Makers of solar and electronic silicon grow single-crystal ingots from a crucible of melt. A batch puller stops when its crucible runs low, so ingots stay short and every restart costs heat and time. We need a continuous Czochralski crystal puller, which takes in granular silicon while it pulls.

A finished ingot must come out while the furnace stays hot and under argon. A worn crucible must rise clear of the furnace mouth for replacement. Granules must be refilled during a run, and must touch nothing that contaminates them.

The machine runs day and night for weeks in a clean hall. It sees vacuum, argon, silicon monoxide and melt at 1,420 °C. It is a premium product: yield and purity come before price. We expect to build 60 a year.

The plant provides:
- 32-inch quartz crucibles, 813 mm outside and 380 mm high
- DC heating supplies of 60 V, 2,500 A and 50 V, 1,000 A
- water, 800 L/min at 25 °C and up to 4 bar
- argon, compressed air and 380 V mains
- a vacuum line with an ISO-F63 flange and two KF25 hoses

| Need | Target or limit |
|---|---|
| Ingot diameter | 254 mm |
| Ingot length, body and tail | at least 3.5 m |
| Hanging load | at least 500 kg |
| Melt held | at least 170 kg |
| Granules aboard | at least 900 kg |
| Body growth, level held by feeding | 1.5 mm/min |
| Seed and crucible rotation, opposed | at least 20 and 12 rpm |
| Pressure before heating | below 5 Pa |
| Hall height, machine open | 13 m |
| Mass with first melt, no granules | 13 t |
| Surfaces within reach | below 60 °C |

---

## What one ingot demands

A 254 mm ingot has a section of 0.0507 m². At 2,330 kg/m³ that is 118 kg per metre, so 3.5 m weighs 413 kg. The 170 kg of melt in the brief would give only 1.4 m. Feeding during growth is therefore essential.

At 1.5 mm/min the crystal takes 0.0507 × 0.0015 × 2,330 = 0.18 kg/min, or 10.6 kg/h. One long ingot takes about 39 hours.

## Four choices that set the layout

| Question | Alternative | Why it loses | Choice |
|---|---|---|---|
| How to pull | Rigid rod | A 3.5 m ingot needs 5.5 m of stroke. Above a chamber 8.5 m high, the rod would reach 14 m | Cable on a spool |
| Where to feed | Feeder on the cover | 1.2 t of granules, 1.34 m from the cover's pivot, adds 16 kN·m to its lift | Side feeder on its own stand |
| How to isolate the furnace | Sliding gate | It saves height, but needs a clamping mechanism among oxide dust | Hinged flap |
| How to open | Hall crane | Nothing guides a 6.4 m chamber and head onto a pilot with 0.3 mm radial play | Two guided lifts on one column |

The cable has a price: the crystal can swing. Six studs and a bellows under the seed head let us set its axis upright over the crucible.

## Heights, from the melt up

The melt surface lies at 2,640 mm. The ingot must rise above about 4,400 mm before the flap can shut. At full lift the chuck's lower end is at 9,090 mm. Seed, neck and shoulder take 330 mm below it, which leaves 4.36 m for body and tail.

The seed head tops out at 10.81 m. Raising the pull chamber by 810 mm brings it to 11.62 m.

## A hot zone built outward from the crucible

Three graphite segments hold the quartz crucible and part as it cools. They measure 872 mm across. The side heater's bore is 920 mm, followed by a graphite guard tube and 108 mm of felt. The felt is 1,380 mm across, which gives the 1,400 mm furnace bore.

A 600 mm quartz weir stands in the crucible. Granules fall outside it and melt there; liquid passes inward through three notches at its foot. A graphite and felt shield hangs 30 mm above the melt and leaves 38 mm round the ingot for argon.

The supplies call for heaters of 60/2,500 = 24 mΩ and 50/1,000 = 50 mΩ. The side heater has four parallel meanders of 16 legs. Each leg is about 38 × 25 mm in section, with 0.51 m of path. Graphite of 9 to 11 µΩ·m gives 19 to 24 mΩ, so the grade matters and each heater must be measured.

All six electrodes enter through the baseplate. The cover lift's 1,450 mm also lets it take the tank: the tank's foot then stands at 3,630 mm, above the hot zone's top at 3,295 mm.

## Following the last of the melt

While we feed, the level stays put. At the end of a run the crucible rises 175 mm under the shut cover. That leaves 25 mm between its floor and the shield, and about 8 mm radially between the weir's top and the shield. The rim would meet the feed pan at about 147 mm, so the feeder is drawn back first.

With the cover aside, the lift goes on to 700 mm. A Tr40×7 screw drives it; its 3.5° lead angle makes it self-locking. At 10 kN and 30% efficiency it needs 37 N·m of the drive's 70. An edge-welded bellows seals the stroke.

## Hanging and weighing the crystal

The 4 mm tungsten cable winds on a 200 mm spool. Its 6.4 m of travel takes 10.2 turns, which would move the cable 56 mm sideways. The spool therefore traverses on a thread of the same 5.5 mm pitch, and the cable always leaves under the sheave.

We size for 600 kg. The spool torque is 5.9 kN × 0.1 m = 589 N·m, against 850 for the ball spline and 900 for the drive. The sheave sees twice the cable force, 11.8 kN, and hangs on a 2,000 kg load cell.

## A flap that the room holds shut

With the pull chamber vented, air presses the flap down with π/4 × 0.37² × 101 kPa = 10.9 kN. No latch is needed. As a solid disc it would weigh 21 kg and need 46 N·m to lift; the air actuator gives 100. Water cools both flap and seat. The valve costs 530 mm of height, which the hall allows.

## Granules from lock to melt

A lock sits above a weighed hopper. Polymer liners hold about 800 L in all, or 1,200 kg at 1.5 kg/L. The hopper's share of about 500 kg lasts 47 hours, time enough to refill the lock.

A loose HDPE funnel, supplied with the machine but not modelled, lines the steel charging port while granules are poured in.

A vibrating quartz pan moves 500 mm inward through a gate valve and feeds a quartz drop box. Vacuum pulls on the feeder's bellows with π/4 × 0.25² × 101 kPa = 5 kN. At 3.03 m that is a 15 kN·m tipping moment, so the stand is anchored.

## Materials and processes at 60 a year

| Pieces | Material | Process and what it asks |
|---|---|---|
| Base, feeder stand | mainly mild steel S235 | Sawn tube, welded; pads faced afterwards. Tube helps to hold the 13 t limit |
| Mast, carriages, arms | mainly structural steel S355 | Sawn or cut, welded; bush seats bored in line after welding |
| Furnace and pull-chamber shells | 316L inside, 304L jackets | Rolled and TIG welded |
| Cover domes | 316L inside, 304L outside | Spun; ports stay off the knuckle |
| Baseplate | stainless steel 304L | Turned and milled; water channel closed by a welded lid |
| Flap | stainless steel 316L | Milled and welded; sealing face finished last |
| Heaters, bowl, shield shells | graphite | Turned and milled |
| Weir, pan, drop box | quartz glass | Cut or drawn, fused |
| Electrodes | copper OFHC | Turned, deep drilled for water |
| Hopper and lock liners, charging funnel | HDPE | Rotomoulded, without seams |
| Lock plug | PVDF | Turned |
| Seed-head housing | aluminium 6061-T6 | Milled from a block |

The furnace's inner wall is 10 mm. Vacuum inside and water at the 4.5 bar relief setting load it with 5.5 bar, or 0.55 × 705/10 = 39 MPa. We estimate that it would buckle elastically at about 28 bar over the 1.13 m between the tank's flanges, five times the load. At 170 MPa the steel may yield sooner, from about 24 bar, so a pressure test must confirm the margin. The jacket is 5 mm.

We buy rails, screws, servo drives, magnetic-fluid seals, gate valve, felt and hydraulic cylinders. The cover cylinder gives 57 kN at 60 bar, from a bought hydraulic unit that stands beside the machine. At 15 mm/s a screw of 30% efficiency would need nearly 3 kW for that.

## Order of assembly

1. Level the base; fit crucible drive, baseplate, exhaust and electrodes.
2. Stack lower ring and tank, build the hot zone, set on the cover with its shield.
3. Erect the column and lifts. Slip the upper bearing blocks over their shafts, let them find their line, then screw them down.
4. Fit pull chamber and seed head, then boxes and services.
5. Anchor the feeder stand; fit and dock the feeder.
6. Wire and plumb, close the boxes, add platform and ladder.

## Check against the brief

| Target | Verdict |
|---|---|
| 254 mm ingot | Met: narrowest passage 330 mm |
| 3.5 m length | Met: 4.36 m |
| 500 kg hanging | To be tested: the drive is sized for 600 kg, but cable, seed notch and neck need proof. A 6 mm neck would carry 173 MPa, so long ingots need a thicker one |
| 170 kg melt | Met: about 195 kg at 170 mm depth |
| 900 kg granules | To be tested: 1,200 kg less a fifth for heaping is 960 kg, but density and heaping are estimates and the margin is only 7%, so a full charge must be weighed |
| 1.5 mm/min with feeding | To be tested |
| 20 and 12 rpm | Met: motors at 3,000 rpm give 3,000/(20 × 6) = 25 and 3,000/(50 × 4) = 15 rpm |
| Below 5 Pa | To be tested |
| 13 m hall | Met: 11.62 m open, or 11.88 m once the furnace stands 260 mm higher for the longer crucible lift |
| 13 t | Estimated 11.5 t as modelled, which leaves 1.5 t for the cooling water and the changes still to come, platform included; to be weighed |
| Below 60 °C | Missed at the pull chamber's foot and door: they have no jacket, and the glowing end of the ingot passes them. Both need water cooling too: we have to work out a jacket round the door's tube, the pump port and the arm, and a hose to the swinging door. Elsewhere to be tested: at an estimated 200 L/min through the eight circuits, 200 kW warms the water 14 K on average |
| Crucible clear of the mouth | Missed: only its rim stands out, 120 mm above the tank's pilot. The lower 260 mm stays inside, so it must be gripped by the rim and lifted out. The lift needs at least 700 + 260 = 960 mm of stroke; slide, shaft and bellows grow with it, and the furnace must stand higher, for which the hall has 1.38 m to spare |
| Ingot out of a hot furnace | To be tested: flap and separate chamber pumping provide for it, but the flap's leak rate is unproven |
| Granules refilled during a run | To be tested: the lock provides for it, but its plug must still seal after granules have passed |
| Granules touch nothing that contaminates them | Missed: between lock and hopper they can bank up in a neck of bare stainless steel, 150 mm in bore. It needs a liner: we have to work out how it hangs there clear of the seal under the lock's seat, and how it comes out for cleaning |
| Day and night for weeks | Not shown: an endurance run must prove the life of crucible, weir, heaters and seed cable in heat and silicon monoxide |

Weak spots:
- The lock plug can shut only once the lock has run empty; the hopper's 47 hours allow for that.
- The rising bowl clears the hot zone's top opening by only 9 mm a side. We have to work out whether its parting segments still pass.
- The quartz pan reaches 1,085 mm beyond its grip and needs a vibration test before release, laden, at the vibrator's 50 Hz.

We do not accept a fall from the charging lid, which is 6.2 m up. It needs a railed platform with stairs, clear of the feeder's 500 mm travel; we have to design it with the machine. Nor is the ladder to the seed head fit to climb: its foot is 3.57 m up with nothing leading to it, and its rungs are 352 mm apart, where ISO 14122-4 allows 300. It needs a lower flight and closer rungs.

The model that follows still lacks the longer crucible lift, the cooled foot and door, the neck's liner, the platform at the lock and the mended ladder. All five hold up its release: lift and liner because the brief asks for them, the other three because people could be hurt.

design.py (build123d, millimetres) builds the pieces and their assembly, and ends with product, the parts list, where each made piece names the folder of its shop programs. Part 1 of 11:

FILE: design.py
"""Continuous Czochralski crystal puller with side feeder. The furnace axis is x = y = 0."""
from collections import defaultdict
from contextlib import contextmanager
from functools import cache
from itertools import combinations
from math import asin, atan2, cos, degrees, hypot, pi, radians, sin, sqrt, tan

from build123d import *


# ---- Stock sections: width, height, wall
LEG, BEAM, BRACE, TUBE_80, TUBE_30 = (150, 150, 8), (150, 100, 6), (60, 60, 4), (80, 80, 5), (30, 30, 2)
MAST, DUCT, ARM, UPRIGHT = (300, 300, 12), (350, 150, 8), (100, 150, 8), (200, 200, 8)
POST, RAILING, BEARER, STILE, BED_BAR = (90, 90, 5), (50, 50, 2.5), (100, 50, 4), (50, 25, 2.5), (80, 100, 5)

# ---- Standard parts
CAP_HEAD = {4: 7, 5: 8.5, 6: 10, 8: 13, 10: 16, 12: 18, 16: 24, 20: 30}  # ISO 4762
CLEAR = {4: 4.5, 5: 5.5, 6: 6.6, 8: 9, 10: 11, 12: 13.5, 16: 17.5, 20: 22}
NUT = {20: (30, 18)}  # ISO 4032: flats, height
ISO_F = {63: (130, 70, 12, 110, 4, 8), 100: (165, 102, 12, 145, 8, 8), 160: (225, 153, 16, 200, 8, 10), 200: (285, 213, 16, 260, 12, 10)}  # outside, recess, thickness, circle, screws, thread
G_QUARTER, G_HALF, G_TWO = 13.157, 20.955, 59.614  # pipe threads, ISO 228
BOSS_SEAL = (55, 5)  # under what is screwed over a small opening
ISO_WEB, ISO_WALL = 3.9, 3  # centring ring between two flanges; wall of the port tubes
GUIDE = {35: (34, 29, 160, 8, 70, 110, 55, 50, 8), 45: (45, 38, 210, 12, 86, 140, 70, 60, 10)}  # rail width, height, pitch, screw; block width, length, top, hole square, thread
RAIL_SEAT = 21  # from a rail's underside to its screw heads
SWING_GEAR, SCREW_GEAR, WINCH_GEAR = (190, 120, 100, 164, 10, 90, 430), (150, 100, 25, 120, 8, 60, 330), (220, 110, 40, 170, 10, 80, 440)  # case, height, bore, circle, screw, motor square, reach
CRUCIBLE_MOTOR, HEAD_MOTOR = (115, 80, 290, 25, 90), (90, 60, 210, 16, 62)  # flange, body, length, shaft, shaft length
BEARINGS, SCREW_CUP = {6208: (40, 80, 18)}, (55, 17)
SEAT_GRIP, PIN_GRIP, HUB_PIN_GRIP = 0.03, 0.02, 0.04  # interference of bearing seats, small pins and the hub's pin
CUP_SEAT = SCREW_CUP[0] - SEAT_GRIP
KEY = {16: (5, 5), 25: (8, 7), 40: (12, 8), 100: (28, 16), 120: (28, 16)}  # DIN 6885 by shaft: width, height; the hollow crucible shaft takes the next smaller key
LEAD, LEAD_D, LEAD_NUT_CIRCLE, JOURNAL, BLOCK_T, BUFFER_H = 7, 40, 78, 30, 40, 25  # Tr40x7 screws, their bearing blocks and buffers
RIB_PITCH, RIB_DEPTH, RIB_LAND, RIBS = 3.56, 3.25, 0.6, 8  # belt section PK, ISO 9982
SLING_D = 40  # shackle holes
VENT_D, VENTED_L = 3, 30  # vents of blind holes in the vacuum, and the length of vented screws
SOCKET_H, SENSOR_D, SENSOR_REACH, SENSOR_L, GAUGE_H, FEEDTHROUGH_L = 8, 18, 78, 100, 70, 25  # M12 and M23 sockets; limit sensors, face to nut
SHEET, STUB_D, STUB_L, STUB_BORE, STUB_THREAD, KF_TUBE, KF_L, KF_SOCKET = 2, 30, 40, 15, 16, 28, 50, 12

# ---- Base
LEG_X, FRONT_Y, REAR_Y, OUTRIGGER_X, OUTRIGGER_END, BEARER_Y = 690, -860, 780, (350, 690), 1800, 290
WEDGE_H, FOOT_Z, FRAME_TOP, MID_RAIL_Z, SIDE_POST_Y, JACK_T = 100, 125, 1740, 855, -60, 25
RAIL_TOP, LEG_TOP = FOOT_Z + BEAM[1], FRAME_TOP - BEAM[1]
LEGS = [(x, y) for y in (FRONT_Y, REAR_Y) for x in (-LEG_X, LEG_X)]
FEET = LEGS + [(x, OUTRIGGER_END - 140) for x in OUTRIGGER_X]
FOOT, FOOT_SCREWS, WEDGE_THREAD = (280, 250), [(-110, -98), (110, 98)], 40
OUTRIGGER = (*BEAM[:2], 10)  # its thick wall takes the column's overturning moment
PADS = [(x, y) for x in (-700, 700) for y in (-405, 405)]
FRONT_BRACE, KNEE_BRACE, SIDE_BRACE = (2 * LEG_X - LEG[0], 1130), (300, 620), (520, MID_RAIL_Z - BEAM[1] / 2 - RAIL_TOP)  # run, rise

# ---- Column and its two lifts
MAST_X, MAST_Y, MAST_TOP, DUCT_TOP, SOLE_T, CAP_T = 450, 1620, 6600, 5400, 30, 25
MAST_Z, COLUMN_FRONT = RAIL_TOP + 2 * SOLE_T, MAST_Y - MAST[1] / 2
DUCT_X, DUCT_Y, DUCT_SIDE = MAST_X + (MAST[0] + DUCT[0]) / 2, COLUMN_FRONT + DUCT[1] / 2, MAST_X + MAST[0] / 2 + DUCT[0]
SOLE_SCREWS = [(x, y) for x in (-195, 10, 130, 350, 470) for y in (-185, 185 if x < 200 else 35)]
CAP_OUTLINE, POST_FOOT_TOE = [(-150, -150), (160, -150), (160, 160), (-150, 160)], [(-255, 160), (-255, 40)]
CAP_SCREWS = [(-100, -100), (100, -100), (-100, 0), (100, 0), (-100, 100), (10, 100)]
DUCT_WINDOWS, WINDOW_X = [(2780, 400), (3600, 400)], -85  # lower edge, height
PIVOT_OFF, PIVOT_D, HUB, HUB_CHAMFER, HUB_Z, HUB_H = 210, 100, 140, 14, 130, 750
PIVOT_PLAY, BUSH_D, BUSH_L, GREASE_DEPTH = 0.15, 120, 55, 28  # pressing a bush in takes 0.05 of the play
LIFT_RAIL_X, RAIL_PAD_T, LIFT_BLOCKS_Z, CARRIAGE_Y, CARRIAGE_T = 100, 15, (190, 750), 100, 25
LOWER_LUG_H, UPPER_LUG_Z, CARRIAGE_H, PIVOT_TOP, HUB_PINS = 120, 891, 951, 2265, (220, 530)
COVER_PIVOT, CHAMBER_PIVOT = (MAST_X, COLUMN_FRONT - PIVOT_OFF), (MAST_X - MAST[0] / 2 - PIVOT_OFF, MAST_Y)
COVER_CARRIAGE_Z, COVER_LIFT, COVER_SWING, COVER_BRACKET_Z = 4235, 1450, 70, 2920
CHAMBER_CARRIAGE_Z, CHAMBER_LIFT, CHAMBER_SWING, CHAMBER_BRACKET_Z = 4305, 810, -70, 3150  # strokes and swings
LIFT_RAIL_Z, LIFT_RAIL, BRACKET_T, GUSSET_T, CYLINDER_SCREWS = 4320, 2205, 40, 12, 140
CHAMBER_RAIL = 1785
PIVOT_BLOCK_Z, PIVOT_BLOCK_H, PIVOT_BLOCK_ROWS, STEADY_H, NOSE_R, BUSH_FLANGE = 6225, 275, (40, 235), 65, 75, 10
ARM_ANGLE, ARM_Z, ARM_POST_S, ARM_HANGER_S, ARM_TIP_TOP, ARM_ROOT_TOP = -94.5, 4450, 2056, 970, 4640, 5100  # s runs along an arm from its pivot
ARM_HOLES, LUG_TOP, JOINT_T, JOINT_SCREWS = [(516, 4770, 210), (906, 4705, 170), (1323, 4660, 110)], 3880, 30, [(-95, 0), (95, 0)]
CHAMBER_REACH, CHAMBER_ANGLE = hypot(*CHAMBER_PIVOT), degrees(atan2(-CHAMBER_PIVOT[1], -CHAMBER_PIVOT[0]))
UPRIGHT_Z, UPRIGHT_TOP, SPACER_L, STAY_Z, STAY_HEAD_L = 4520, 6440, 140, 6385, 400
UPRIGHT_S = (HUB + UPRIGHT[0]) / 2 + SPACER_L
STAY_S = UPRIGHT_S + UPRIGHT[0] / 2 + SPACER_L

# ---- Platform and ladder
DECK_X, DECK_Y, DECK_W, DECK_D, DECK_Z, KNEE_RAIL_Z, RAILING_TOP = 340, 1395, 1000, 700, 8820, 9580, 10040  # width and depth between post centres
POSTS_X, POST_Y, POST_Z, DECK_LAP = (250, 555), 1725, MAST_TOP + 2 * CAP_T, 30
FRONT_STRUT, SIDE_STRUT = (570, 1340), (180, 1330)
LADDER_FOOT, LADDER_LEAN, LADDER_W, LADDER_L, RUNG_PITCH, RUNGS = (1315, 1570, 3570), 3.5, 400, 5310, 352, 15
HOOP_R, HOOP_OUT, HOOP_D, HOOP_FIRST, HOOP_PITCH, HOOPS, CAGE_BAR_D = 300, 355, 34, 1490, 915, 6, 22
LADDER_TIE_T = 20
LADDER_TIES_Z = (DECK_Z - LADDER_TIE_T, 6520, 8090, 4780)  # under the deck, on the mast, the post and the duct
LADDER_BOLTS = [(z + LADDER_TIE_T / 2 - LADDER_FOOT[2]) / cos(radians(LADDER_LEAN)) for z in LADDER_TIES_Z]  # along the stiles
LADDER_HOLE, PRONG_W = 12, 25  # ISO 273 coarse for M10

# ---- Furnace
BORE, WALL, WATER_GAP, JACKET, WATER_BAR = 1400, 10, 10, 5, 4  # walls
TANK_R = BORE / 2 + WALL + WATER_GAP + JACKET
BASEPLATE_Z, BASEPLATE_D, BASEPLATE_T, TANK_Z, COVER_Z = FRAME_TOP + 20, 1680, 55, 2180, 3400
FLOOR_Z = BASEPLATE_Z + BASEPLATE_T
FLANGE_D, FLANGE_T, FLANGE_CIRCLE, TANK_SEAL = 1516, 45, 1484, (1430, 10)
TANK_PILOT, CHAMBER_PILOT, PILOT_PLAY = (10, 3, 18), (400, 10, 20), 0.3  # root, tip, height; seat, taper, height
CHANNEL_R, CHANNEL_W, CHANNEL_ARC, CHANNEL_DEPTH, LID_LAP, CHANNEL_LID_T, DAM_W = 630, 60, 150, 24, 6, 6, 16  # water channels under welded lids
RING_INLET, TANK_INLET = (-13, 1910), (70, 2290)  # water: bearing, height
RING_OUTLET, TANK_OUTLET, BAFFLE_GAP, BAFFLE_Z, WATER_WAY = 167, 122, (276, 10), 3240, 14  # bearings in the top flanges; bearing and angle
TANK_SPARES, SPARE_SEAT = [*[(a, z) for a in (-93, -13) for z in (TANK_INLET[1], 3290)], (32, 2950)], 1.5  # blind sockets for wall thermometers
PYROMETER, TANK_GUIDES = (-69, 2820), (-142, 38, 128)
KNUCKLE_R, CROWN_R, KNUCKLE_Z = 140, 1400, 3538  # dished head DIN 28011
KNUCKLE_CENTRE = (BORE / 2 - KNUCKLE_R, KNUCKLE_Z - COVER_Z - FLANGE_T)
CROWN_ANGLE = degrees(asin(KNUCKLE_CENTRE[0] / (CROWN_R - KNUCKLE_R)))
CROWN_CENTRE = KNUCKLE_CENTRE[1] - KNUCKLE_CENTRE[0] / tan(radians(CROWN_ANGLE))
SHIELD_PORTS, SHIELD_PORT_R, SHIELD_PORT_Z, SHIELD_LIFT = (-50, 130), 500, 3945, 150
WINDOWS, WINDOW_R, WINDOW_Z, WINDOW_TILT, PORT_TUBE_L = (-95, 8), 495, 3680, 25, 240
THROAT, NECK_D, NECK_Z, VALVE_Z, VALVE_TOP, VALVE_PLATE_T = 350, 420, 3780, 3900, 4430, 30
VALVE_OFF, VALVE_BORE, VALVE_D, VALVE_FLANGE_D, VALVE_CIRCLE, THROAT_SEAL = 65, 550, 590, 660, 628, (365, 5)
FLAP_Y, FLAP_Z, FLAP_D, FLAP_T, FLAP_OPEN, FLAP_SHAFT_D, FLAP_BOSS = 225, 3972, 390, 22, 100, 30, (170, 300)

# ---- Hot zone
SHAFT_D, SHAFT_BORE, ELECTRODE_BORE, ELECTRODE_TOP, HEATER_SEAT_Z = 120, 164, 78, 1900, 2160
MAIN_ELECTRODES, MAIN_ELECTRODE_R, BOTTOM_ELECTRODES, BOTTOM_ELECTRODE_R = (-15, 75, 165, 255), 435, (30, 210), 330
EXHAUSTS, EXHAUST_R, EXHAUST_Z, TRAP_X, TRAP_D, TRAP_Z, TRAP_H = (-60, 120), 500, 1100, 880, 168, 960, 230
EXHAUST_SEAL = (115, 5)  # in the cooled baseplate, out of the hot zone's sight
HEATER_BORE, HEATER_D, HEATER_Z, HEATER_H, HEATER_SLOTS, HEATER_FOOT_T = 920, 970, 2310, 520, 32, 30
LINER_BORE, LINER_D, FELT_D, SPILL_PAN_Z, LINER_TOP, COVER_PLATE_T, TOP_HOLE = 1090, 1120, 1380, 2020, 3200, 20, 890
CRUCIBLE_D, CRUCIBLE_Z, CRUCIBLE_H, CRUCIBLE_WALL, CRUCIBLE_CORNER, BOWL_WALL, TRAY_T = 813, 2458, 380, 12, 100, 28, 60
TRAY_R, BOWL_SEGMENTS, BOWL_KERF = 370, 3, 2
WEIR_D, WEIR_WALL, WEIR_H, MELT_DEPTH, INGOT_D, INGOT_L, SEED_D = 600, 10, 240, 170, 254, 1100, 16
MELT_Z, WEIR_NOTCHES = CRUCIBLE_Z + CRUCIBLE_WALL + MELT_DEPTH, (60, 180, 300)
SHIELD_D, SHIELD_RING_Z, SHIELD_RING_T, SHIELD_NUT_ROOM, SHIELD_NUT_SUNK = 880, 3295, 40, 46, 25
CHUTE_R, CHUTE_Z, CHUTE_W, CHUTE_SCREW_Z, QUARTZ_T = 315, 2860, 110, 3005, 6

# ---- Crucible drive
CRUCIBLE_DOWN, CRUCIBLE_UP, SHELF_Z, SHELF_T, SPINDLE_H, SHAFT_Z, SHAFT_TOP = 100, 700, 560, 30, 180, 445, 1900
CRUCIBLE_FOLLOW = MELT_DEPTH + 5  # the lift above the working height with the furnace shut and the shield down
SLIDE_FOOT_Z, SLIDE_Y, SLIDE_RAIL_X, SLIDE_RAIL, LIFT_SCREW_Y, SADDLE_H = RAIL_TOP + JACK_T, 335, 140, 1120, 205, 340
SADDLE_Z = SLIDE_FOOT_Z + BLOCK_T + BUFFER_H + CRUCIBLE_DOWN
SLIDE_TOP = SADDLE_Z + SADDLE_H + CRUCIBLE_UP + BUFFER_H
SADDLE_Y, SADDLE_BLOCKS, SLIDE_FEET = SLIDE_Y - GUIDE[35][6], (70, 270), [(-260, 85), (260, 44), (260, 126)]
CRUCIBLE_PULLEYS, CRUCIBLE_MOTOR_Y, CRUCIBLE_PULLEY_Z, PULLEY_W = (320, 80), -270, 500, 40
SADDLE_W, SHELF_FRONT, GUARD_REAR, GUARD_Z, UNION_D, UNION_ARM, UNION_ARM_T = 370, -355, 165, 422, 90, 80, 5
PULLEY_GRIP, PULLEY_HUB_D, PULLEY_HUB, SHAFT_NUT_H, SHAFT_KEY_L, BELT_TAKE_UP = 0.02, 170, 25, 24, 56, 16
BELLOWS_FLANGE_T, BELLOWS_CIRCLE, BELLOWS_SEAL = 20, 228, (180, 5)
BELLOWS_Z = SHELF_Z + SHELF_T + SPINDLE_H + BELLOWS_FLANGE_T
SHAFT_BELLOWS = (200, 150, BASEPLATE_Z - BELLOWS_FLANGE_T - BELLOWS_Z)  # outside, inside, length as drawn

# ---- Pull chamber and seed head
CHAMBER_WALL, CHAMBER_D, CHAMBER_JACKET, CHAMBER_FLANGE_D, CHAMBER_FLANGE_T, CHAMBER_CIRCLE = 6, 386, 4, 440, 30, 412
FOOT_D, FOOT_TOP, DOOR_Z, DOOR_TUBE, DOOR_D, DOOR_Y, DOOR_CIRCLE, DOOR_SEAL = 470, 4830, 4645, 324, 400, 320, 372, (325, 5)
EXTENSION_Z, ADAPTER_Z, ADAPTER_T, LEVEL_Z, LEVEL_T, STUD_CIRCLE = 8215, 9640, 35, 9815, 25, 290
ADAPTER_BELLOWS = (120, 85, LEVEL_Z - ADAPTER_Z - ADAPTER_T)
HAND_PORT_Z, HAND_PORT_R, WATER_PIPE_D, CHAMBER_INLET, FOOT_SEAL = 9290, 212, 22, (20, 4930), (420, 5)
CHAMBER_PUMP_PORT = (155, 4720)  # bearing, height
CHAMBER_PIPES, PIPE_OUT = [(a, 5020, 8168) for a in (-60, -33)], 36  # bearing, from, to: they leave close under the flange, so that the jacket vents
EXTENSION_INLET, EXTENSION_OUTLET = 90, 135  # water: bearings in its flanges
EXTENSION_SPARES = [(a, z) for a in (-55, -33) for z in (8530, 9240)]
HEAD_PULLEYS, HEAD_PULLEY_Z, HEAD_MOTOR_R, HEAD_MOTOR_ANGLE, HEAD_BRACKET_Z = (360, 60), 10090, 250, -35, 10068
HEAD_PLATE_Z, HEAD_Z, HEAD_H, HEAD_BOX, HEAD_ROOM, HEAD_FLOOR = 10165, 10185, 280, (-245, 85, -80, 275), (-220, 58, -55, 245), 15
HEAD_SCREWS, HEAD_SEAL, HEAD_HUB_D, SPINDLE_CIRCLE, LID_T, TOWER, TOWER_TOP = 90, (115, 5), 140, 164, 15, (110, 220), 10779  # the seals lie outside the screws
LID_SCREWS, LID_SLOT, CORD_GROOVE = [(x, y) for x in (-235, 75) for y in (-68, 95, 260)], (-20, 38, -15, 155), (3, 7, 2.3)  # groove: from, to, depth
SPOOL_D, SPOOL_W, SPOOL_Z, SPOOL_PITCH, SHEAVE_D, SHEAVE_Z, CABLE_D = 200, 88, 10335, 5.5, 140, 10570, 4
SEED_DOWN, SEED_UP, CHUCK_H, WINCH_SEAL_T, WINCH_SUNK, TRAVERSE_SCREWS = 1000, 5400, 260, 40, 24, [(-40, -5), (40, -5)]

# ---- Feeder: its own y runs toward the furnace axis
FEEDER_ANGLE, FEEDER_Y, FEED_Z, FEED_PORT_R, GATE_T, GATE_STROKE, FEEDER_TRAVEL = -21, -2250, 3030, 800, 80, 220, 500
STAND_X, STAND_Y, SKID_Y, ANCHOR_IN, STAND_RAILS_Z, STAND_TOP, STAND_BRACE = 330, (-2320, -1420), (-2440, -1270), 40, (1080, 1930, 2320), 2360, (170, 280)
BED_Z, BED_T, BED_Y, BED_BAR_L, FEED_SCREW_Z, SLED_Z, SLED_T, SLED_BLOCKS_Y = 2500, 20, (-2720, -1200), 1440, 2610, 2700, 25, (-250, 250)
NUT_BRACKET_Y = BED_Y[0] + BLOCK_T + BUFFER_H
FRONT_BLOCK_Y = NUT_BRACKET_Y + BLOCK_T + FEEDER_TRAVEL + BUFFER_H
DRUM_D, DRUM_TOP, VESSEL_D, VESSEL_TOP, VESSEL_CIRCLE, VESSEL_SEAL, FEEDER_WALL = 700, 3160, 750, 4440, 776, (748, 5), 5
SEAT_Z, CONE_Z, LOCK_Z, LOCK_D, LOCK_TOP, LOCK_CIRCLE, LOCK_SEAL, PLUG_LIFT = 4590, 4680, 4960, 690, 6150, 712, (682, 5), 80
FEEDER_FLANGE_T, NECK_CIRCLE, BELLOWS_Y, BELLOWS_END_T = 25, 250, (-1665, -1005), 15
FEED_BELLOWS = (280, 220, BELLOWS_Y[1] - BELLOWS_Y[0])
HOPPER_D, HOPPER_Z, HOPPER_TOP, SPOUT_Z, TABLE_Z, PAN_Z, PAN_Y, CELL_R = 660, 3480, 4380, 3015, 2780, 2985, (-2330, -865), 350
PUMP_LINE_X, PUMP_LINES_Y, VALVE_BLOCK_Z, LID_PORT, PLUG_SEAL, DOSER_Y = 450, (-50, 160), 2260, (-200, 250), (115, 5), 22

# ---- Boxes: width, height, depth
CABINET, CONTROL_BOX, GAS_BOX, CAMERA_BOX, HEAD_ELECTRICS = (1210, 920, 200), (400, 940, 280), (540, 322, 280), (450, 260, 270), (200, 230, 240)
CABINET_BAR_L, CABINET_BOLTS, CABINET_SCREW_SPAN, COVER_RIM, GASKET_T = 860, (100, 820), 600, 20, SHEET  # the gasket, as squeezed
CABINET_X, CABINET_BARS_X, CONTROL_BOX_AT, GAS_BOX_AT, CAMERA_BOX_AT = -50, (-400, 300), (1660, 3040), (1625, 3930), (1320, 4130)
HINGES_Z, HINGE_OUT, LIP, WIDE_LIP, FOOT_LIP = (-330, 330), 15, 22, 60, 45
SUPPLY_AT, SUPPLY_L, RETURN_AT, RETURN_L, MANIFOLD = (880, -860, 200), 660, (545, 1020, 560), 700, 80
MANIFOLD_EDGE, MANIFOLD_BORE, MANIFOLD_FLOOR = 8, 50, 25
RISERS_X, RISER_Y = (1000, 1040, 1080), 1500

# ---- Electrics and cable ways
PANEL, PANEL_X, PANEL_RAILS_Y, PANEL_DUCTS_Y, STANDOFF_H, CLINCH_D = (900, 870), -20, (290, -30), (395, 160, -270), 16, 7.1
DIN_L, DIN_H, DIN_SCREWS, TRUNKING, SLOT_PITCH, SLOTS = 840, 7.5, [(-405, 0), (405, 0)], (80, 80), 35, 11  # slots to each side of a duct's middle
EARTH_STUD, CONTROL_RAIL_X, BOARD, BOARD_AT, BOARD_T = (530, 160), 130, (90, 116), (-115, 120), 1.6
CABLE_HOLE, CABINET_OUTLET, CONTROL_INLET, GAS_INLET, CAMERA_INLET = 80, (515, -270), (-115, -330), (130, -80), (140, 70)
TRAY, TRAY_X, TRAY_Y, TRAY_TIES_Y = (100, 30), 500, (-880, 1150), range(-600, 1100, 400)
DUCT_INLET, DUCT_OUTLET, CROSSING_Z = (700, 410), (840, 5280), 4050  # x and height on the duct's front; the window into the mast
MAST_SIDE_OUTLET, MAST_REAR_OUTLET, MAST_ARGON_INLET = (1560, 3950), (400, 6100), (1530, 5680)
RISER_ANGLE, RISER_TIES_Z, STAND_TIES_Z = 115, (6850, 7750, 8650, 9500), (750, 1300, 1900)  # lines up the back of pull chamber and feeder stand
CRUCIBLE_LIMITS = [(-60, SADDLE_Z - CRUCIBLE_DOWN + 10), *[(-60, SADDLE_Z + SADDLE_H + up - 10) for up in (CRUCIBLE_UP, CRUCIBLE_FOLLOW)]]
FEEDER_LIMITS, LIFT_LIMITS = [(95, NUT_BRACKET_Y + BLOCK_T / 2 + y) for y in (0, FEEDER_TRAVEL)], {"cover": [(-55, 4250), (-55, 6570)], "chamber": [(0, 4320), (0, 6050)]}
FIELD_BOX_SCREWS, BED_BOX_AT, BED_TIE_AT, SLED_BOX_AT, COVER_BOX_AT, SLED_FEEDTHROUGH = [(-95, 0), (95, 0)], (-60, -1700), (-255, -2560), (0, 410), (10, -50), (-170, 240)

S235, S355, DC01, SS304, SS316, ALU, GRAPHITE, QUARTZ = "mild steel S235", "structural steel S355", "steel DC01", "stainless steel 304L", "stainless steel 316L", "aluminium 6061-T6", "graphite", "quartz glass"
FELT = "rigid graphite felt"
BLACK, YELLOW, WHITE, BRIGHT, CARBON = "#262827 paint", "#d2bb3c paint", "#e6e6e4 paint", "stainless steel", "graphite"
X, Y, Z, CUT = Vector(1, 0, 0), Vector(0, 1, 0), Vector(0, 0, 1), Mode.SUBTRACT
ON_BASE = (Align.CENTER, Align.CENTER, Align.MIN)


# ======== Places and patterns

def at(origin, z=Z, x=None):
    """A place whose z points along z; its x is level unless given."""
    z = Vector(z).normalized()
    return Plane(origin, x or (X if abs(z.Z) > 0.999 else Z.cross(z)), z).location


def polar(r, angle):
    return r * cos(radians(angle)), r * sin(radians(angle))


def radial(angle, z, r=0):
    return at((*polar(r, angle), z), polar(1, angle))


def circle(d, n, centre=(0, 0)):
    """n points on a circle, straddling the axes."""
    return [(centre[0] + x, centre[1] + y) for x, y in (polar(d / 2, (k + 0.5) * 360 / n) for k in range(n))]


def corners(w, h, centre=(0, 0)):
    return [(centre[0] + x, centre[1] + y) for x in (-w / 2, w / 2) for y in (-h / 2, h / 2)]


def shifted(points, by):
    return [(x + by[0], y + by[1]) for x, y in points]


def mirrored(half):
    return half + [(-u, *rest) for u, *rest in reversed(half)]


def spots(points, z=0, base=Pos()):
    return [base * Pos(x, y, z) for x, y in points]


def leaning(origin, toward, run, rise):
    return at(origin, toward * run + Z * rise, toward * rise - Z * run)


def thread(d, pitch, start, end, male=False):
    return {"male": male, "d": d, "pitch": pitch, "from": list(start), "to": list(end)}


def tapped(d, points, z0, z1):
    pitch = {4: 0.7, 5: 0.8, 6: 1, 8: 1.25, 10: 1.5, 12: 1.75, 16: 2, 20: 2.5}[d]
    return [thread(d, pitch, (*p, z0), (*p, z1)) for p in points]


# ======== Features, used inside BuildPart

def block(x0, x1, y0, y1, z0, z1, mode=Mode.ADD, r=0):
    with BuildSketch(Plane.XY.offset(z0)) as outline:
        with Locations(((x0 + x1) / 2, (y0 + y1) / 2)):
            RectangleRounded(x1 - x0, y1 - y0, r) if r else Rectangle(x1 - x0, y1 - y0)
    extrude(outline.sketch, z1 - z0, mode=mode)


def slab(w, h, z0, z1, mode=Mode.ADD, r=0):
    block(-w / 2, w / 2, -h / 2, h / 2, z0, z1, mode, r)


def rod(d, z0, z1, *places, mode=Mode.ADD):
    with Locations(*[p * Pos(0, 0, z0) for p in places or [Pos()]]):
        Cylinder(d / 2, z1 - z0, align=ON_BASE, mode=mode)


def bore(d, z0, z1, *places):
    rod(d, z0, z1, *places, mode=CUT)


def drill(d, z0, z1, points):
    bore(d, z0, z1, *spots(points))


def hexagon(flats, z0, z1, mode=Mode.ADD):
    with BuildSketch(Plane.XY.offset(z0)) as outline:
        RegularPolygon(flats / 2, 6, major_radius=False)
    extrude(outline.sketch, z1 - z0, mode=mode)


def slots(length, width, z0, z1, points, angle=0, mode=CUT):
    with BuildSketch(Plane.XY.offset(z0)) as outline:
        with Locations(*points):
            SlotOverall(length, width, rotation=angle)
    extrude(outline.sketch, z1 - z0, mode=mode)


def window(w, h, depth, place):
    """An opening with round corners, cut inward from a face."""
    with BuildSketch(Plane(place)) as outline:
        RectangleRounded(w, h, 15)
    extrude(outline.sketch, -depth, mode=CUT)


def sockets(d, *places):
    rod(d, -3, SOCKET_H, *places)
    bore(d - 4, SOCKET_H - 3, SOCKET_H, *places)


def polygon(points, plane):
    """A third number rounds that corner."""
    with BuildSketch(plane) as outline:
        Polygon(*[p[:2] for p in points], align=None)
        for u, v, r in (p for p in points if len(p) == 3):
            fillet(outline.vertices().sort_by_distance((u, v, 0))[0], r)
    return outline.sketch


def prism(points, z0, z1, mode=Mode.ADD, plane=Plane.XY):
    extrude(polygon(points, plane.offset(z0)), z1 - z0, dir=plane.z_dir, mode=mode)


def blind_hole(d, depth, *mouths):
    """With the drill's point."""
    bore(d, -depth, 0, *mouths)
    with Locations(*mouths), Locations(at((0, 0, -depth), -Z)):
        Cone(d / 2, 0, 0.3 * d, align=ON_BASE, mode=CUT)


def turned(profile, mode=Mode.ADD):
    revolve(polygon(profile, Plane.XZ), Axis.Z, mode=mode)


def groove(seal, z, place=Pos()):
    """For an O-ring (bore, cord) in the upward face at z: 24% squeeze, stretched on the inner wall."""
    d, cord = seal
    with BuildSketch(Plane(place * Pos(0, 0, z))) as outline:
        Circle(d / 2 + 1.4 * cord)
        Circle(d / 2 + 0.3, mode=CUT)
    extrude(outline.sketch, -0.76 * cord, mode=CUT)


def ring_channel(radii, dam, z0, z1):
    """Water goes once round it, from one side of the dam at that bearing to the other."""
    with BuildSketch(Plane.XY.offset(z0)) as outline:
        Circle(radii[1])
        Circle(radii[0], mode=CUT)
        with Locations(Rot(0, 0, dam)):
            Rectangle(2 * radii[1], DAM_W, align=(Align.MIN, Align.CENTER), mode=CUT)
        fillet(outline.vertices(), 10)
    extrude(outline.sketch, z1 - z0, mode=CUT)


def top_outlet(mouth, r, slot, d):
    """In the flange over a jacket: a slot (length, width) over the gap at radius r, and a way out from its roof, so that no air stays behind."""
    out = Plane(mouth).z_dir
    slots(*slot, 0, mouth.position.Z + d / 2, [out * r], X.get_signed_angle(out, Z) + 90)
    bore(d, r - mouth.position.dot(out), 0, mouth)
    bore(G_HALF, -STUB_THREAD, 0, mouth)  # G1/2


def frame_strip(room, inner, outer, z0, z1, mode=Mode.ADD):
    """A strip that follows the edge of a room (x0, x1, y0, y1, corner radius), from so far out to so far."""
    x0, x1, y0, y1, r = room
    with BuildSketch(Plane.XY.offset(z0)) as outline:
        with Locations(((x0 + x1) / 2, (y0 + y1) / 2)):
            for out, how in ((outer, Mode.ADD), (inner, CUT)):
                RectangleRounded(x1 - x0 + 2 * out, y1 - y0 + 2 * out, r + out, mode=how)
    extrude(outline.sketch, z1 - z0, mode=mode)


def key_shape(d, z, length, mode=CUT):
    """A round-ended key, or its seat, on the +x side of a shaft."""
    w, h = KEY[d]
    with BuildSketch(Plane((d / 2 - 0.6 * h, 0, z), Z, X)) as outline:
        SlotOverall(length, w)
    extrude(outline.sketch, h, mode=mode)


def keyed_bore(d, z0, z1, play=0):
    w, h = KEY[d]
    bore(d + play, z0, z1)
    block(0, d / 2 + 0.4 * h + 0.3, -w / 2 - max(0, play) / 2, w / 2 + max(0, play) / 2, z0, z1, CUT)


def dish_section(offset):
    """The room under the cover's torispherical head, offset outward; z = 0 is the top of its flange."""
    with BuildSketch(Plane.XZ) as outline:
        with BuildLine():
            knuckle = EllipticalCenterArc(KNUCKLE_CENTRE, KNUCKLE_R + offset, KNUCKLE_R + offset, start_angle=0, arc_size=90 - CROWN_ANGLE)
            crown = CenterArc((0, CROWN_CENTRE), CROWN_R + offset, 90 - CROWN_ANGLE, CROWN_ANGLE)
            Polyline(crown @ 1, (0, 0), (BORE / 2 + offset, 0), knuckle @ 0)
        make_face()
    return outline.sketch


# ======== Families of pieces

def from_section(member, section, length, start=0, end=0):
    member.saw_list = section, length, start, end
    return member


def sawn(section, length, start=0, end=0):
    """Hollow section along z; start and end are mitres."""
    w, h, wall = section
    over = [w * abs(tan(radians(m))) for m in (start, end)]
    with BuildPart() as p:
        slab(w, h, -over[0], length + over[1], r=1.5 * wall)
        slab(w - 2 * wall, h - 2 * wall, -over[0], length + over[1], CUT, 0.5 * wall)
        for z, mitre, keep in ((0, start, Keep.TOP), (length, end, Keep.BOTTOM)):
            if mitre:
                split(bisect_by=Plane((0, 0, z), z_dir=(-tan(radians(mitre)), 0, 1)), keep=keep)
    return from_section(p.part, section, length, start, end)


def strut(section, run, rise, upright=(True, False)):
    """A slanted member; each end is cut for an upright face or a level one."""
    lean = degrees(atan2(run, rise))
    return sawn(section, hypot(run, rise), *[lean - 90 * u for u in upright])


def plate(outline, t, *holes):
    """outline: (width, height) or corners; holes: (diameter, points)."""
    with BuildPart() as p:
        prism(outline, 0, t) if isinstance(outline, list) else slab(*outline, 0, t)
        for d, points in holes:
            drill(d, 0, t, points)
    return p.part


def ring(d, inside, t, *holes, seal=None, centre=(0, 0)):
    """A disc, ring or tube; centre is that of the outside."""
    with BuildPart() as p:
        rod(d, 0, t, Pos(*centre))
        if inside:
            bore(inside, 0, t)
        for hole, points in holes:
            drill(hole, 0, t, points)
        if seal:
            groove(seal, t)
    return p.part


def shell(d, wall, z0, z1, *ports, spares=()):
    """A rolled shell that stands from z0 to z1; ports: (diameter, bearing, height); spare sockets stand on blind seats."""
    with BuildPart() as p:
        rod(d, 0, z1 - z0)
        bore(d - 2 * wall, 0, z1 - z0)
        for hole, angle, z in ports:
            bore(hole, 0, d, radial(angle, z - z0))
        for angle, z in spares:
            bore(STUB_D, d / 2 - SPARE_SEAT, d, radial(angle, z - z0))
    return p.part


def nozzle(d, wall, vessel, reach):
    """A branch along z, coped to a vessel of that diameter whose axis is y."""
    with BuildPart() as p:
        rod(d, 0, reach)
        bore(d - 2 * wall, 0, reach)
        bore(vessel, -d, d, at((0, 0, 0), Y))
    return p.part


def revolved(profile):
    with BuildPart() as p:
        turned(profile)
    return p.part


def lining(outside, wall):
    """A skin inside a rising profile, open at both ends."""
    with BuildPart() as p:
        turned([(0, outside[0][1]), *outside, (0, outside[-1][1])])
        offset(amount=-wall, openings=p.faces().filter_by(GeomType.PLANE), kind=Kind.INTERSECTION)
    return p.part


def bent(d, wall, radius, *points):
    with BuildPart() as p:
        with BuildLine() as path:
            FilletPolyline(*points, radius=radius)
        with BuildSketch(Plane(points[0], z_dir=Vector(points[1]) - Vector(points[0]))):
            Circle(d / 2)
            Circle(d / 2 - wall, mode=CUT)
        sweep(path=path.wire())
    pipe = p.part
    pipe.bend_list = d, wall, radius, points
    return pipe


def iso_flange(size):
    """ISO-F flange; z = 0 is its back, which is welded on the end of its tube."""
    d, recess, t, pitch, n, m = ISO_F[size]
    return ring(d, recess, t, (CLEAR[m], circle(pitch, n)))


def iso_tube(size):
    return ISO_F[size][1] + 2 * ISO_WALL


def iso_holes(size):
    return circle(*ISO_F[size][3:5])


def cover_screws(size):
    return corners(size[0] - 24, CABINET_SCREW_SPAN if size == CABINET else size[1] - 60)


def folded_box(size, fixings=(), *holes, lip=LIP):
    """A back on z = 0 with two folded sides, which have lips for the cover; holes: (diameter, places on the outside)."""
    w, h, depth = size
    t, r, a, b = SHEET, 2 * SHEET, w / 2, h / 2
    with BuildPart() as p:
        prism(mirrored([(a, 0, r), (a, depth, r), (a - lip, depth), (a - lip, depth - t), (a - t, depth - t, t), (a - t, t, t)]), -b, b, plane=Plane.XZ)
        if size != CONTROL_BOX:
            drill(5, depth - t, depth, cover_screws(size)[:2 if size == CABINET else 4])
        if fixings:
            drill(CLEAR[8], 0, t, fixings)
        for d, places in holes:
            bore(d, -t, 0, *places)
    return p.part


def box_end(size, *holes):
    a, depth, t = size[0] / 2, size[2], SHEET
    return plate(mirrored([(a - t, t, t), (a - t, depth - t, t), (a - LIP, depth - t), (a - LIP, depth)]), t, *holes)


def half_fixings(size):
    return [(side * (size[0] / 2 - FOOT_LIP + 12), 0) for side in (-1, 1)]


def box_half(size, *holes):
    """Two make the walls of a box too deep to fold in one: a side on z = 0, an end, a foot at -x and the cover's lip at +x."""
    w, h, depth = size
    t, r, a, b = SHEET, 2 * SHEET, depth / 2, h / 2
    with BuildPart() as p:
        prism([(-a, FOOT_LIP), (-a, 0, r), (a, 0, r), (a, LIP), (a - t, LIP), (a - t, t, t), (t - a, t, t), (t - a, FOOT_LIP)], r - b, b - t, plane=Plane.XZ)
        prism([(0, 0), (b, 0, r), (b, w), (b - t, w), (b - t, t, t), (0, t)], r - a, a - r, plane=Plane.YZ)
        block(-a, a, b - t, b, r + t, w)
        bore(5, -t, 0, *[at((a, y, w / 2 - x), X) for x, y in cover_screws(size)[2:]])
        bore(CLEAR[8], -t, 0, *[at((-a, y, w / 2 - x), -X) for x, y in half_fixings(size)[1:]])
        for d, place in holes:
            bore(d, -t, 0, place)
    return p.part


def box_cover(size, *holes):
    return plate(size[:2], SHEET, (CLEAR[5], cover_screws(size)), *holes)


def rail_holes(size, length):
    pitch = GUIDE[size][2]
    return [(0, length % pitch / 2 + (k + 0.5) * pitch) for k in range(length // pitch)]


def block_holes(size, centres=((0, 0),)):
    return [p for c in centres for p in corners(GUIDE[size][7], GUIDE[size][7], c)]


def guide_rail(size, length):
    """Lies on z = 0 and runs along y."""
    w, h, _, m = GUIDE[size][:4]
    half = [(w / 2, 0), (w / 2, h - 20), (w / 2 - 4, h - 16), (w / 2 - 4, h - 12), (w / 2, h - 8), (w / 2, h)]
    with BuildPart() as p:
        prism(mirrored(half), -length, 0, plane=Plane.XZ)
        drill(CLEAR[m], 0, h, rail_holes(size, length))
        drill(CAP_HEAD[m] + 1.5, RAIL_SEAT, h, rail_holes(size, length))
    return p.part


def guide_block(size):
    w, h, _, _, width, length, top, _, m = GUIDE[size]
    a = w / 2 + 0.05
    half = [(a, 0), (a, h - 20), (a - 4, h - 16), (a - 4, h - 12), (a, h - 8), (a, h + 0.05)]
    with BuildPart() as p:
        slab(width, length - 28, 8, top)
        slab(width - 3, length - 6, 8, top - 1.5)  # ball returns
        slab(width - 8, length, 8, top - 5)  # wipers
        rod(7, -2, 8, at((width / 2, length / 2 - 8.5, top - 10), X))  # grease nipple
        prism(mirrored(half), -length, length, CUT, Plane.XZ)
        drill(m, top - 18, top, block_holes(size))
    return p.part


def worm_socket(gear):
    d, h, *_, square, reach = gear
    return at((reach - 15, -d / 2 - square / 4 - 19, h / 2), X)


def worm_case(gear, sunk=0):
    """A worm gear motor that lies on z = 0; its motor points along +x."""
    d, h, shaft, pitch, m, square, reach = gear
    y = square / 4 - d / 2
    with BuildPart() as p:
        turned([(0, 0), (d / 2, 0, 3), (d / 2, h, 3), (0, h)])
        rod(square, -d / 2, reach - 10, at((0, y, h / 2), X))
        block(0.55 * d, 0.55 * d + 14, y - 0.6 * square, y + 0.6 * square, h / 2 - 0.6 * square, h / 2 + 0.6 * square)
        block(reach - 2 * square, reach, y - square / 2 - 1, y + square / 2 + 1, (h - square) / 2 - 1, (h + square) / 2 + 1, r=6)
        block(reach - 60, reach - 15, y - square / 2 - 35, y, h / 2 - 20, h / 2 + 20)  # plug base
        sockets(23, worm_socket(gear))
        bore(1.3 * shaft + 0.1, 0, h)
        bore(1.3 * shaft + 14.1, 19.95, h - 19.95)
        drill(CLEAR[m], 0, h, circle(pitch, 4))
        if sunk:
            drill(CAP_HEAD[m] + 2, h - sunk, h, circle(pitch, 4))
    return p.part


def worm_gearbox(gear, drop=0):
    """Wheel housing on z = 0, ribbed worm barrel along x, and a first stage, so much deeper, that takes the motor."""
    d, h, shaft, pitch, m, square, reach = gear
    worm, face, a = at((0, square / 4 - d / 2, h / 2), X), reach - 2 * square, 0.6 * square
    with BuildPart() as p:
        turned([(0, 0), (d / 2, 0, 3), (d / 2, h, 3), (0, h)])
        rod(square, -d / 2, face, worm)
        rod(square + 10, -4, 4, *[worm * Pos(0, 0, k * d / 6) for k in range(-3, 3)])
        rod(0.6 * square, -d / 2 - 12, 0, worm)  # bearing cap
        rod(10, -d / 2 - 10, 0, *spots(circle(0.85 * square, 4), 0, worm))
        prism(mirrored([(a, -a - drop, 20), (a, a, 8)]), face - 1.2 * square, face, plane=Plane(worm))
        bore(0.8 * square, face - 4, face, worm)
        bore(1.3 * shaft + 0.1, 0, h)
        bore(1.3 * shaft + 14.1, 19.95, h - 19.95)
        drill(CLEAR[m], 0, h, circle(pitch, 4))
    return p.part


def worm_motor(gear):
    """The servo on a worm gearbox: spigot, flange, stator and encoder cap."""
    d, h, *_, square, reach = gear
    y, face = square / 4 - d / 2, reach - 2 * square
    worm = at((0, y, h / 2), X)
    with BuildPart() as p:
        rod(0.8 * square, face - 3, reach, worm)
        for x0, x1, r in ((face, face + 10, 5), (face + 22, reach - 66, square / 5), (reach - 62, reach, 6)):
            prism(mirrored([(square / 2, side * square / 2, r) for side in (-1, 1)]), x0, x1, plane=Plane(worm))
        block(reach - 60, reach - 15, y - square / 2 - 35, y, h / 2 - 20, h / 2 + 20)  # plug base
        sockets(23, worm_socket(gear))
    return p.part


def worm_output(gear, square=0):
    _, h, shaft = gear[:3]
    with BuildPart() as p:
        rod(1.3 * shaft, 1, h - 1)
        rod(1.3 * shaft + 14, 20, h - 20)
        slab(square, square, 0, h, CUT, 7) if square else keyed_bore(shaft, 0, h)
    return p.part


def motor_holes(motor, centre=(0, 0)):
    return corners(motor[0] - 16, motor[0] - 16, centre)


def motor_socket(motor):
    return at((0, motor[1] / 2 + 14, 35 - motor[2]), Y)


def motor_case(motor, hole=CLEAR[8]):
    """A servo motor with planetary gearbox: flange on z = 0, shaft toward +z."""
    flange, body, length, shaft, _ = motor
    with BuildPart() as p:
        slab(flange, flange, -10, 0, r=5)
        rod(body, 0, 3)
        rod(body + 10, -0.4 * length, -10)
        slab(body, body, -length, -0.4 * length, r=6)
        block(-14, 14, 0, body / 2 + 14, 15 - length, 55 - length)  # plug base
        sockets(23, motor_socket(motor))
        bore(shaft + 0.1, -60.05, 3)
        bore(shaft + 12.1, -60.05, -19.95)
        drill(hole, -10, 0, motor_holes(motor))
    return p.part


def motor_shaft(motor):
    shaft, length = motor[3:]
    with BuildPart() as p:
        rod(shaft, -20, length)
        rod(shaft + 12, -60, -20)
        key_shape(shaft, length - PULLEY_W / 2, PULLEY_W - 8, Mode.ADD)
    return p.part


def ribs(depth):
    """The zigzag of a ribbed belt across its pulley: (height over the rim, z)."""
    flank = (RIB_PITCH / 2 - RIB_LAND) / RIB_DEPTH
    half = [(0, (RIB_PITCH - RIB_LAND) / 2), (-depth, (RIB_PITCH - RIB_LAND) / 2 - flank * depth)]
    return [(r, PULLEY_W / 2 + (k - (RIBS - 1) / 2) * RIB_PITCH + side * z) for k in range(RIBS) for side in (-1, 1) for r, z in half[::-side]]


def rim_profile(d):
    r = d / 2
    return [(r + 4, 0), (r + 4, 4), (r, 4), *[(r + h, z) for h, z in ribs(RIB_DEPTH)], (r, PULLEY_W - 4), (r + 4, PULLEY_W - 4), (r + 4, PULLEY_W)]


def pulley_rim(d):
    turned([(0, 0), *rim_profile(d), (0, PULLEY_W)])


def pulley(d, shaft):
    with BuildPart() as p:
        pulley_rim(d)
        keyed_bore(shaft, 0, PULLEY_W, -PULLEY_GRIP)
    return p.part


def belt(pulleys, span):
    """The large pulley is at the origin, the small one at x = span."""
    angle, zigzag = 90 - degrees(asin((pulleys[0] - pulleys[1]) / 2 / span)), ribs(2.4)
    section = [(3, zigzag[0][1]), *zigzag, (3, zigzag[-1][1])]
    across = lambda x, d, a: polygon(section, Plane(Pos(x, 0) * Rot(0, 0, a) * Pos(d / 2, 0) * Rot(90, 0, 0)))
    with BuildPart() as p:
        revolve(across(0, pulleys[0], angle), Axis.Z, 360 - 2 * angle)
        for side in (-1, 1):
            extrude(across(0, pulleys[0], side * angle), span * sin(radians(angle)), polar(1, side * (angle - 90)))
        revolve(across(span, pulleys[1], -angle), Axis((span, 0, 0), Z), 2 * angle)
    return p.part


def lead_screw(length):
    """Thread from z = 0 to length, a journal at each end, the drive end on top."""
    end = length + BLOCK_T + SCREW_GEAR[1]
    with BuildPart() as p:
        rod(LEAD_D, 0, length)
        rod(JOURNAL, -17, length + 17)
        rod(SCREW_GEAR[2], length, end)
        key_shape(SCREW_GEAR[2], end - 45, 50)
    return p.part


def barrel(d, piston, shaft, z0, z1, stroke):
    """A cylinder's tube; its piston, 40 long, starts 30 above z0."""
    rod(d, z0, z1)
    bore(piston + 0.1, z0 + 30, z0 + 70 + stroke)
    bore(shaft + 0.1, z0 + 30, z1)


def rail_unit(size, shoulder, poles=0):
    """A case that clips on a top-hat rail along x (EN 60715), with terminal screws on its shoulders."""
    w, h, depth = size
    slab(w, h, 0, shoulder)
    slab(w, h - 36, shoulder, depth)
    for side in (-1, 1):
        prism([(side * u, v) for u, v in ((17.6, 0), (19, 0), (19, -5), (18, -5), (16.8, -1), (17.6, -1))], -20, 20, plane=Plane.YZ)
        if poles:
            drill(0.6 * w / poles, shoulder - 6, shoulder, [((k + 0.5) * w / poles - w / 2, side * (h / 2 - 9)) for k in range(poles)])


PIECES = {}


def title(make):
    return make.__name__.removeprefix("make_").replace("_", " ").capitalize()


def made(material, finish, **more):
    def listed(make):
        PIECES[title(make)] = {"folder": make.__name__.removeprefix("make_"), "material": material, "finish": finish, **more}
        return cache(make)
    return listed


def bought(name, finish, kg, material="steel", **more):
    def listed(make):
        PIECES[title(make)] = {"bought": name, "material": material, "finish": finish, "grams": round(kg * 1000), **more}
        return cache(make)
    return listed


# ======== Standard parts

@cache
def make_screw(m, length):
    with BuildPart() as p:
        rod(m, -length, 0)
        rod(CAP_HEAD[m], 0, m)
        hexagon(0.8 * m, 0.45 * m, m, CUT)
    return p.part


def vented_screw(m, length):
    with BuildPart() as p:
        add(make_screw(m, length))
        bore(m / 4, -length, m)
    return p.part


@bought("vented cap screw M8x30, A4-80, silver plated", BRIGHT, 0.016, SS316, threads=[thread(8, 1.25, (0, 0, 0), (0, 0, -VENTED_L), True)])
def make_vented_screw():
    return vented_screw(8, VENTED_L)


@cache
def make_nut(m):
    with BuildPart() as p:
        hexagon(NUT[m][0], 0, NUT[m][1])
        bore(m, 0, NUT[m][1])
    return p.part


@cache
def make_stud(m, length):
    with BuildPart() as p:
        rod(m, -length, 0)
    return p.part


@cache
def make_o_ring(d, cord):
    with BuildPart() as p:
        Torus((d + cord) / 2, cord / 2)
    return p.part


@cache
def make_centring_ring(size):
    r = (ISO_F[size][1] - 0.3) / 2  # ISO ring
    return revolved([(r - 2, -2), (r, -2), (r, 0), (r + 9, 0), (r + 9, ISO_WEB), (r, ISO_WEB), (r, ISO_WEB + 2), (r - 2, ISO_WEB + 2)])


@cache
def make_key(w, h, length):
    with BuildPart() as p:
        with BuildSketch(Plane((0, 0, 0), Z, X)):
            SlotOverall(length, w)
        extrude(amount=h)
    return p.part


@cache
def make_bearing_ring(number, outer):
    d, outside, width = BEARINGS[number]
    race = d + 0.32 * (outside - d)
    return ring(outside, race + 0.1, width) if outer else ring(race, d, width)


@bought("rubber buffer 25 x 25, stud M8", "black rubber", 0.03, "rubber NR", threads=[thread(8, 1.25, (0, 0, 0), (0, 0, -16), True)])
def make_buffer():
    return revolved([(0, -16), (4, -16), (4, 0), (12.5, 0), (12.5, BUFFER_H), (0, BUFFER_H)])


@bought("taper roller bearing 32006, 30 x 55 x 17", "steel", 0.07)
def make_screw_bearing_cup():
    d, w = SCREW_CUP
    return revolved([(22.05, 0), (d / 2, 0), (d / 2, w), (25.05, w)])


@bought("taper roller bearing 32006, 30 x 55 x 17", "steel", 0.1)
def make_screw_bearing_cone():
    return revolved([(JOURNAL / 2, 0), (22, 0), (25, 17), (JOURNAL / 2, 17)])


SCREW_DRIVE = "servo worm gear motor 400 W 230 V, gearbox 100:1, 70 N m, bore 25"


@bought(SCREW_DRIVE, "aluminium", 5.8, "aluminium and steel")
def make_screw_drive_case():
    return worm_gearbox(SCREW_GEAR)


@bought(SCREW_DRIVE, BLACK, 1.7, "aluminium and steel")
def make_screw_drive_motor():
    return worm_motor(SCREW_GEAR)


@bought(SCREW_DRIVE, "steel", 0.6)
def make_screw_drive_output():
    return worm_output(SCREW_GEAR)


@bought("grease nipple DIN 71412 A M8", "zinc steel", 0.006, threads=[thread(8, 1.25, (0, 0, 0), (0, 0, -6), True)])
def make_grease_nipple():
    with BuildPart() as p:
        turned([(0, -6), (4, -6), (4, 4), (2.2, 6), (3.25, 8), (2, 11), (0, 11)])
        hexagon(9, 0, 3)
        bore(2, -6, 11)
    return p.part


SENSOR_SOCKET = at((0, 0, SENSOR_REACH - SENSOR_L + SOCKET_H), -Z)

@bought("inductive sensor M18 x 100 with nut and M12 socket, range 8, 24 V, PNP", "chrome", 0.15, "brass C360", threads=[thread(SENSOR_D, 1, (0, 0, SENSOR_SOCKET.position.Z), (0, 0, SENSOR_REACH), True)])
def make_limit_sensor():
    with BuildPart() as p:
        rod(SENSOR_D, SENSOR_SOCKET.position.Z, SENSOR_REACH)
        sockets(12, SENSOR_SOCKET)
        hexagon(24, -4, 0)
    return p.part


FIELD_PORTS = spots([(x, y) for x in (-63, -21, 21, 63) for y in (-15, 15)], 30)


@bought("CANopen I/O box IP67, eight M12 ports, 24 V 4 A", "black plastic", 0.4, "PA6")
def make_field_box():
    with BuildPart() as p:
        slab(205, 30, 0, 3, r=8)
        slab(175, 60, 0, 30, r=5)
        sockets(12, *FIELD_PORTS)
        drill(CLEAR[5], 0, 3, FIELD_BOX_SCREWS)
    return p.part


TIE_OUT, TIE_T, TIE_HOLE, TIE_HOLES = 50, 6, 9, [(-20, 0), (20, 0)]  # pairs of holes take a cable tie


@made(SS304, BLACK)
def make_cable_bracket():
    """Welded on by its edge; cables are tied along x on one face, hoses on the other."""
    with BuildPart() as p:
        prism(mirrored([(30, 0), (30, TIE_OUT + 35, 10)]), 0, TIE_T)
        slots(18, 8, 0, TIE_T, [(0, TIE_OUT - 22), (0, TIE_OUT + 22)])
    return p.part


def tie_holes(wall, *places):
    bore(TIE_HOLE, -wall, 0, *[q for place in places for q in spots(TIE_HOLES, 0, place)])


@made(SS304, BRIGHT)
def make_threaded_socket():
    with BuildPart() as p:
        rod(STUB_D, 0, STUB_L)
        bore(STUB_BORE, 0, STUB_L)
        bore(G_HALF, STUB_L - STUB_THREAD, STUB_L)  # G1/2
    return p.part


KF_BACK = 3 + (40 - KF_TUBE) / 2 * tan(radians(15))
KF_FLANGE = [(KF_TUBE / 2, KF_BACK), (20, 3), (20, 0), (13.1, 0), (13.1, 2.5), (12, 2.5)]  # KF25 flange, from its face


@made(SS316, BRIGHT)
def make_kf25_port():
    return revolved([(12, 0), (KF_TUBE / 2, 0), *[(r, KF_L - z) for r, z in KF_FLANGE]])


@bought("centring ring KF25 with FKM O-ring", "aluminium", 0.01, "aluminium and steel")
def make_kf25_ring():
    return revolved([(12, -2), (13, -2), (13, 0), (19.5, 0), (19.5, ISO_WEB), (13, ISO_WEB), (13, ISO_WEB + 2), (12, ISO_WEB + 2)])


@bought("spring V-band clip KF25 with toggle", BRIGHT, 0.015, SS304, flexible=True)
def make_kf25_band():
    flank = lambda r: ISO_WEB / 2 + 3 + (20 - r) * tan(radians(15))
    half = [(22, flank(22)), (16, flank(16)), (16, flank(16) + 0.7), (22.7, flank(22) + 0.7)]
    with BuildPart() as p:
        turned(half + [(r, -z) for r, z in half[::-1]])
        block(22.5, 23.2, -3, 18, -4, 4)  # toggle
    return p.part


@bought("Pirani and capacitance vacuum gauge KF25, 0.001 to 1000 mbar, 24 V 2 W", BRIGHT, 0.2, SS304)
def make_vacuum_gauge():
    with BuildPart() as p:
        turned([*KF_FLANGE, (12, 30), (0, 30), (0, GAUGE_H), (22, GAUGE_H, 3), (22, 22), (KF_TUBE / 2, 22)])
        sockets(12, Pos(0, 0, GAUGE_H))
    return p.part


@bought("hermetic feedthrough G1/2 with bonded seal and M12 socket, 60 V 4 A", BRIGHT, 0.09, SS304, threads=[thread(G_HALF, 1.814, (0, 0, 0), (0, 0, -FEEDTHROUGH_L), True)])
def make_feedthrough():
    with BuildPart() as p:
        rod(G_HALF, -FEEDTHROUGH_L, 0)
        hexagon(27, 0, 10)
        sockets(12, Pos(0, 0, 10))
    return p.part


def poppet_valve():
    with BuildPart() as p:
        turned([(0, -12), (G_HALF / 2, -12), (G_HALF / 2, 12), (18, 12), (18, 55, 4), (0, 55)])
        hexagon(27, 0, 12)
        bore(STUB_BORE, -12, 20)  # up to its poppet
        bore(10, -6, 0, *[radial(a, 32, 18) for a in range(0, 360, 90)])  # outlets
    return p.part


@bought("blow-off valve G1/2 with bonded seal, vacuum tight, opens at 20 mbar", BRIGHT, 0.25, SS304, threads=[thread(G_HALF, 1.814, (0, 0, 0), (0, 0, -12), True)])
def make_relief_valve():
    return poppet_valve()


@bought("water safety valve G1/2, opens at 4.5 bar", BRIGHT, 0.25, SS304, threads=[thread(G_HALF, 1.814, (0, 0, 0), (0, 0, -12), True)])
def make_water_relief_valve():
    return poppet_valve()


@made(SS304, BRIGHT)
def make_flange_63():
    return iso_flange(63)


@made(SS304, BRIGHT)
def make_flange_100():
    return iso_flange(100)


@made(SS304, BRIGHT)
def make_flange_200():
    return iso_flange(200)


# ======== Base

@bought("levelling wedge 280 x 250 x 100, 200 kN, anchored", BLACK, 24, "ductile iron", threads=tapped(20, FOOT_SCREWS, WEDGE_H, WEDGE_H - WEDGE_THREAD))
def make_levelling_wedge():
    with BuildPart() as p:
        slab(*FOOT, 0, WEDGE_H, r=10)
        drill(20, WEDGE_H - WEDGE_THREAD, WEDGE_H, FOOT_SCREWS)
        rod(30, 0, 14, at((0, FOOT[1] / 2, WEDGE_H / 2), Y))  # adjusting screw
    return p.part
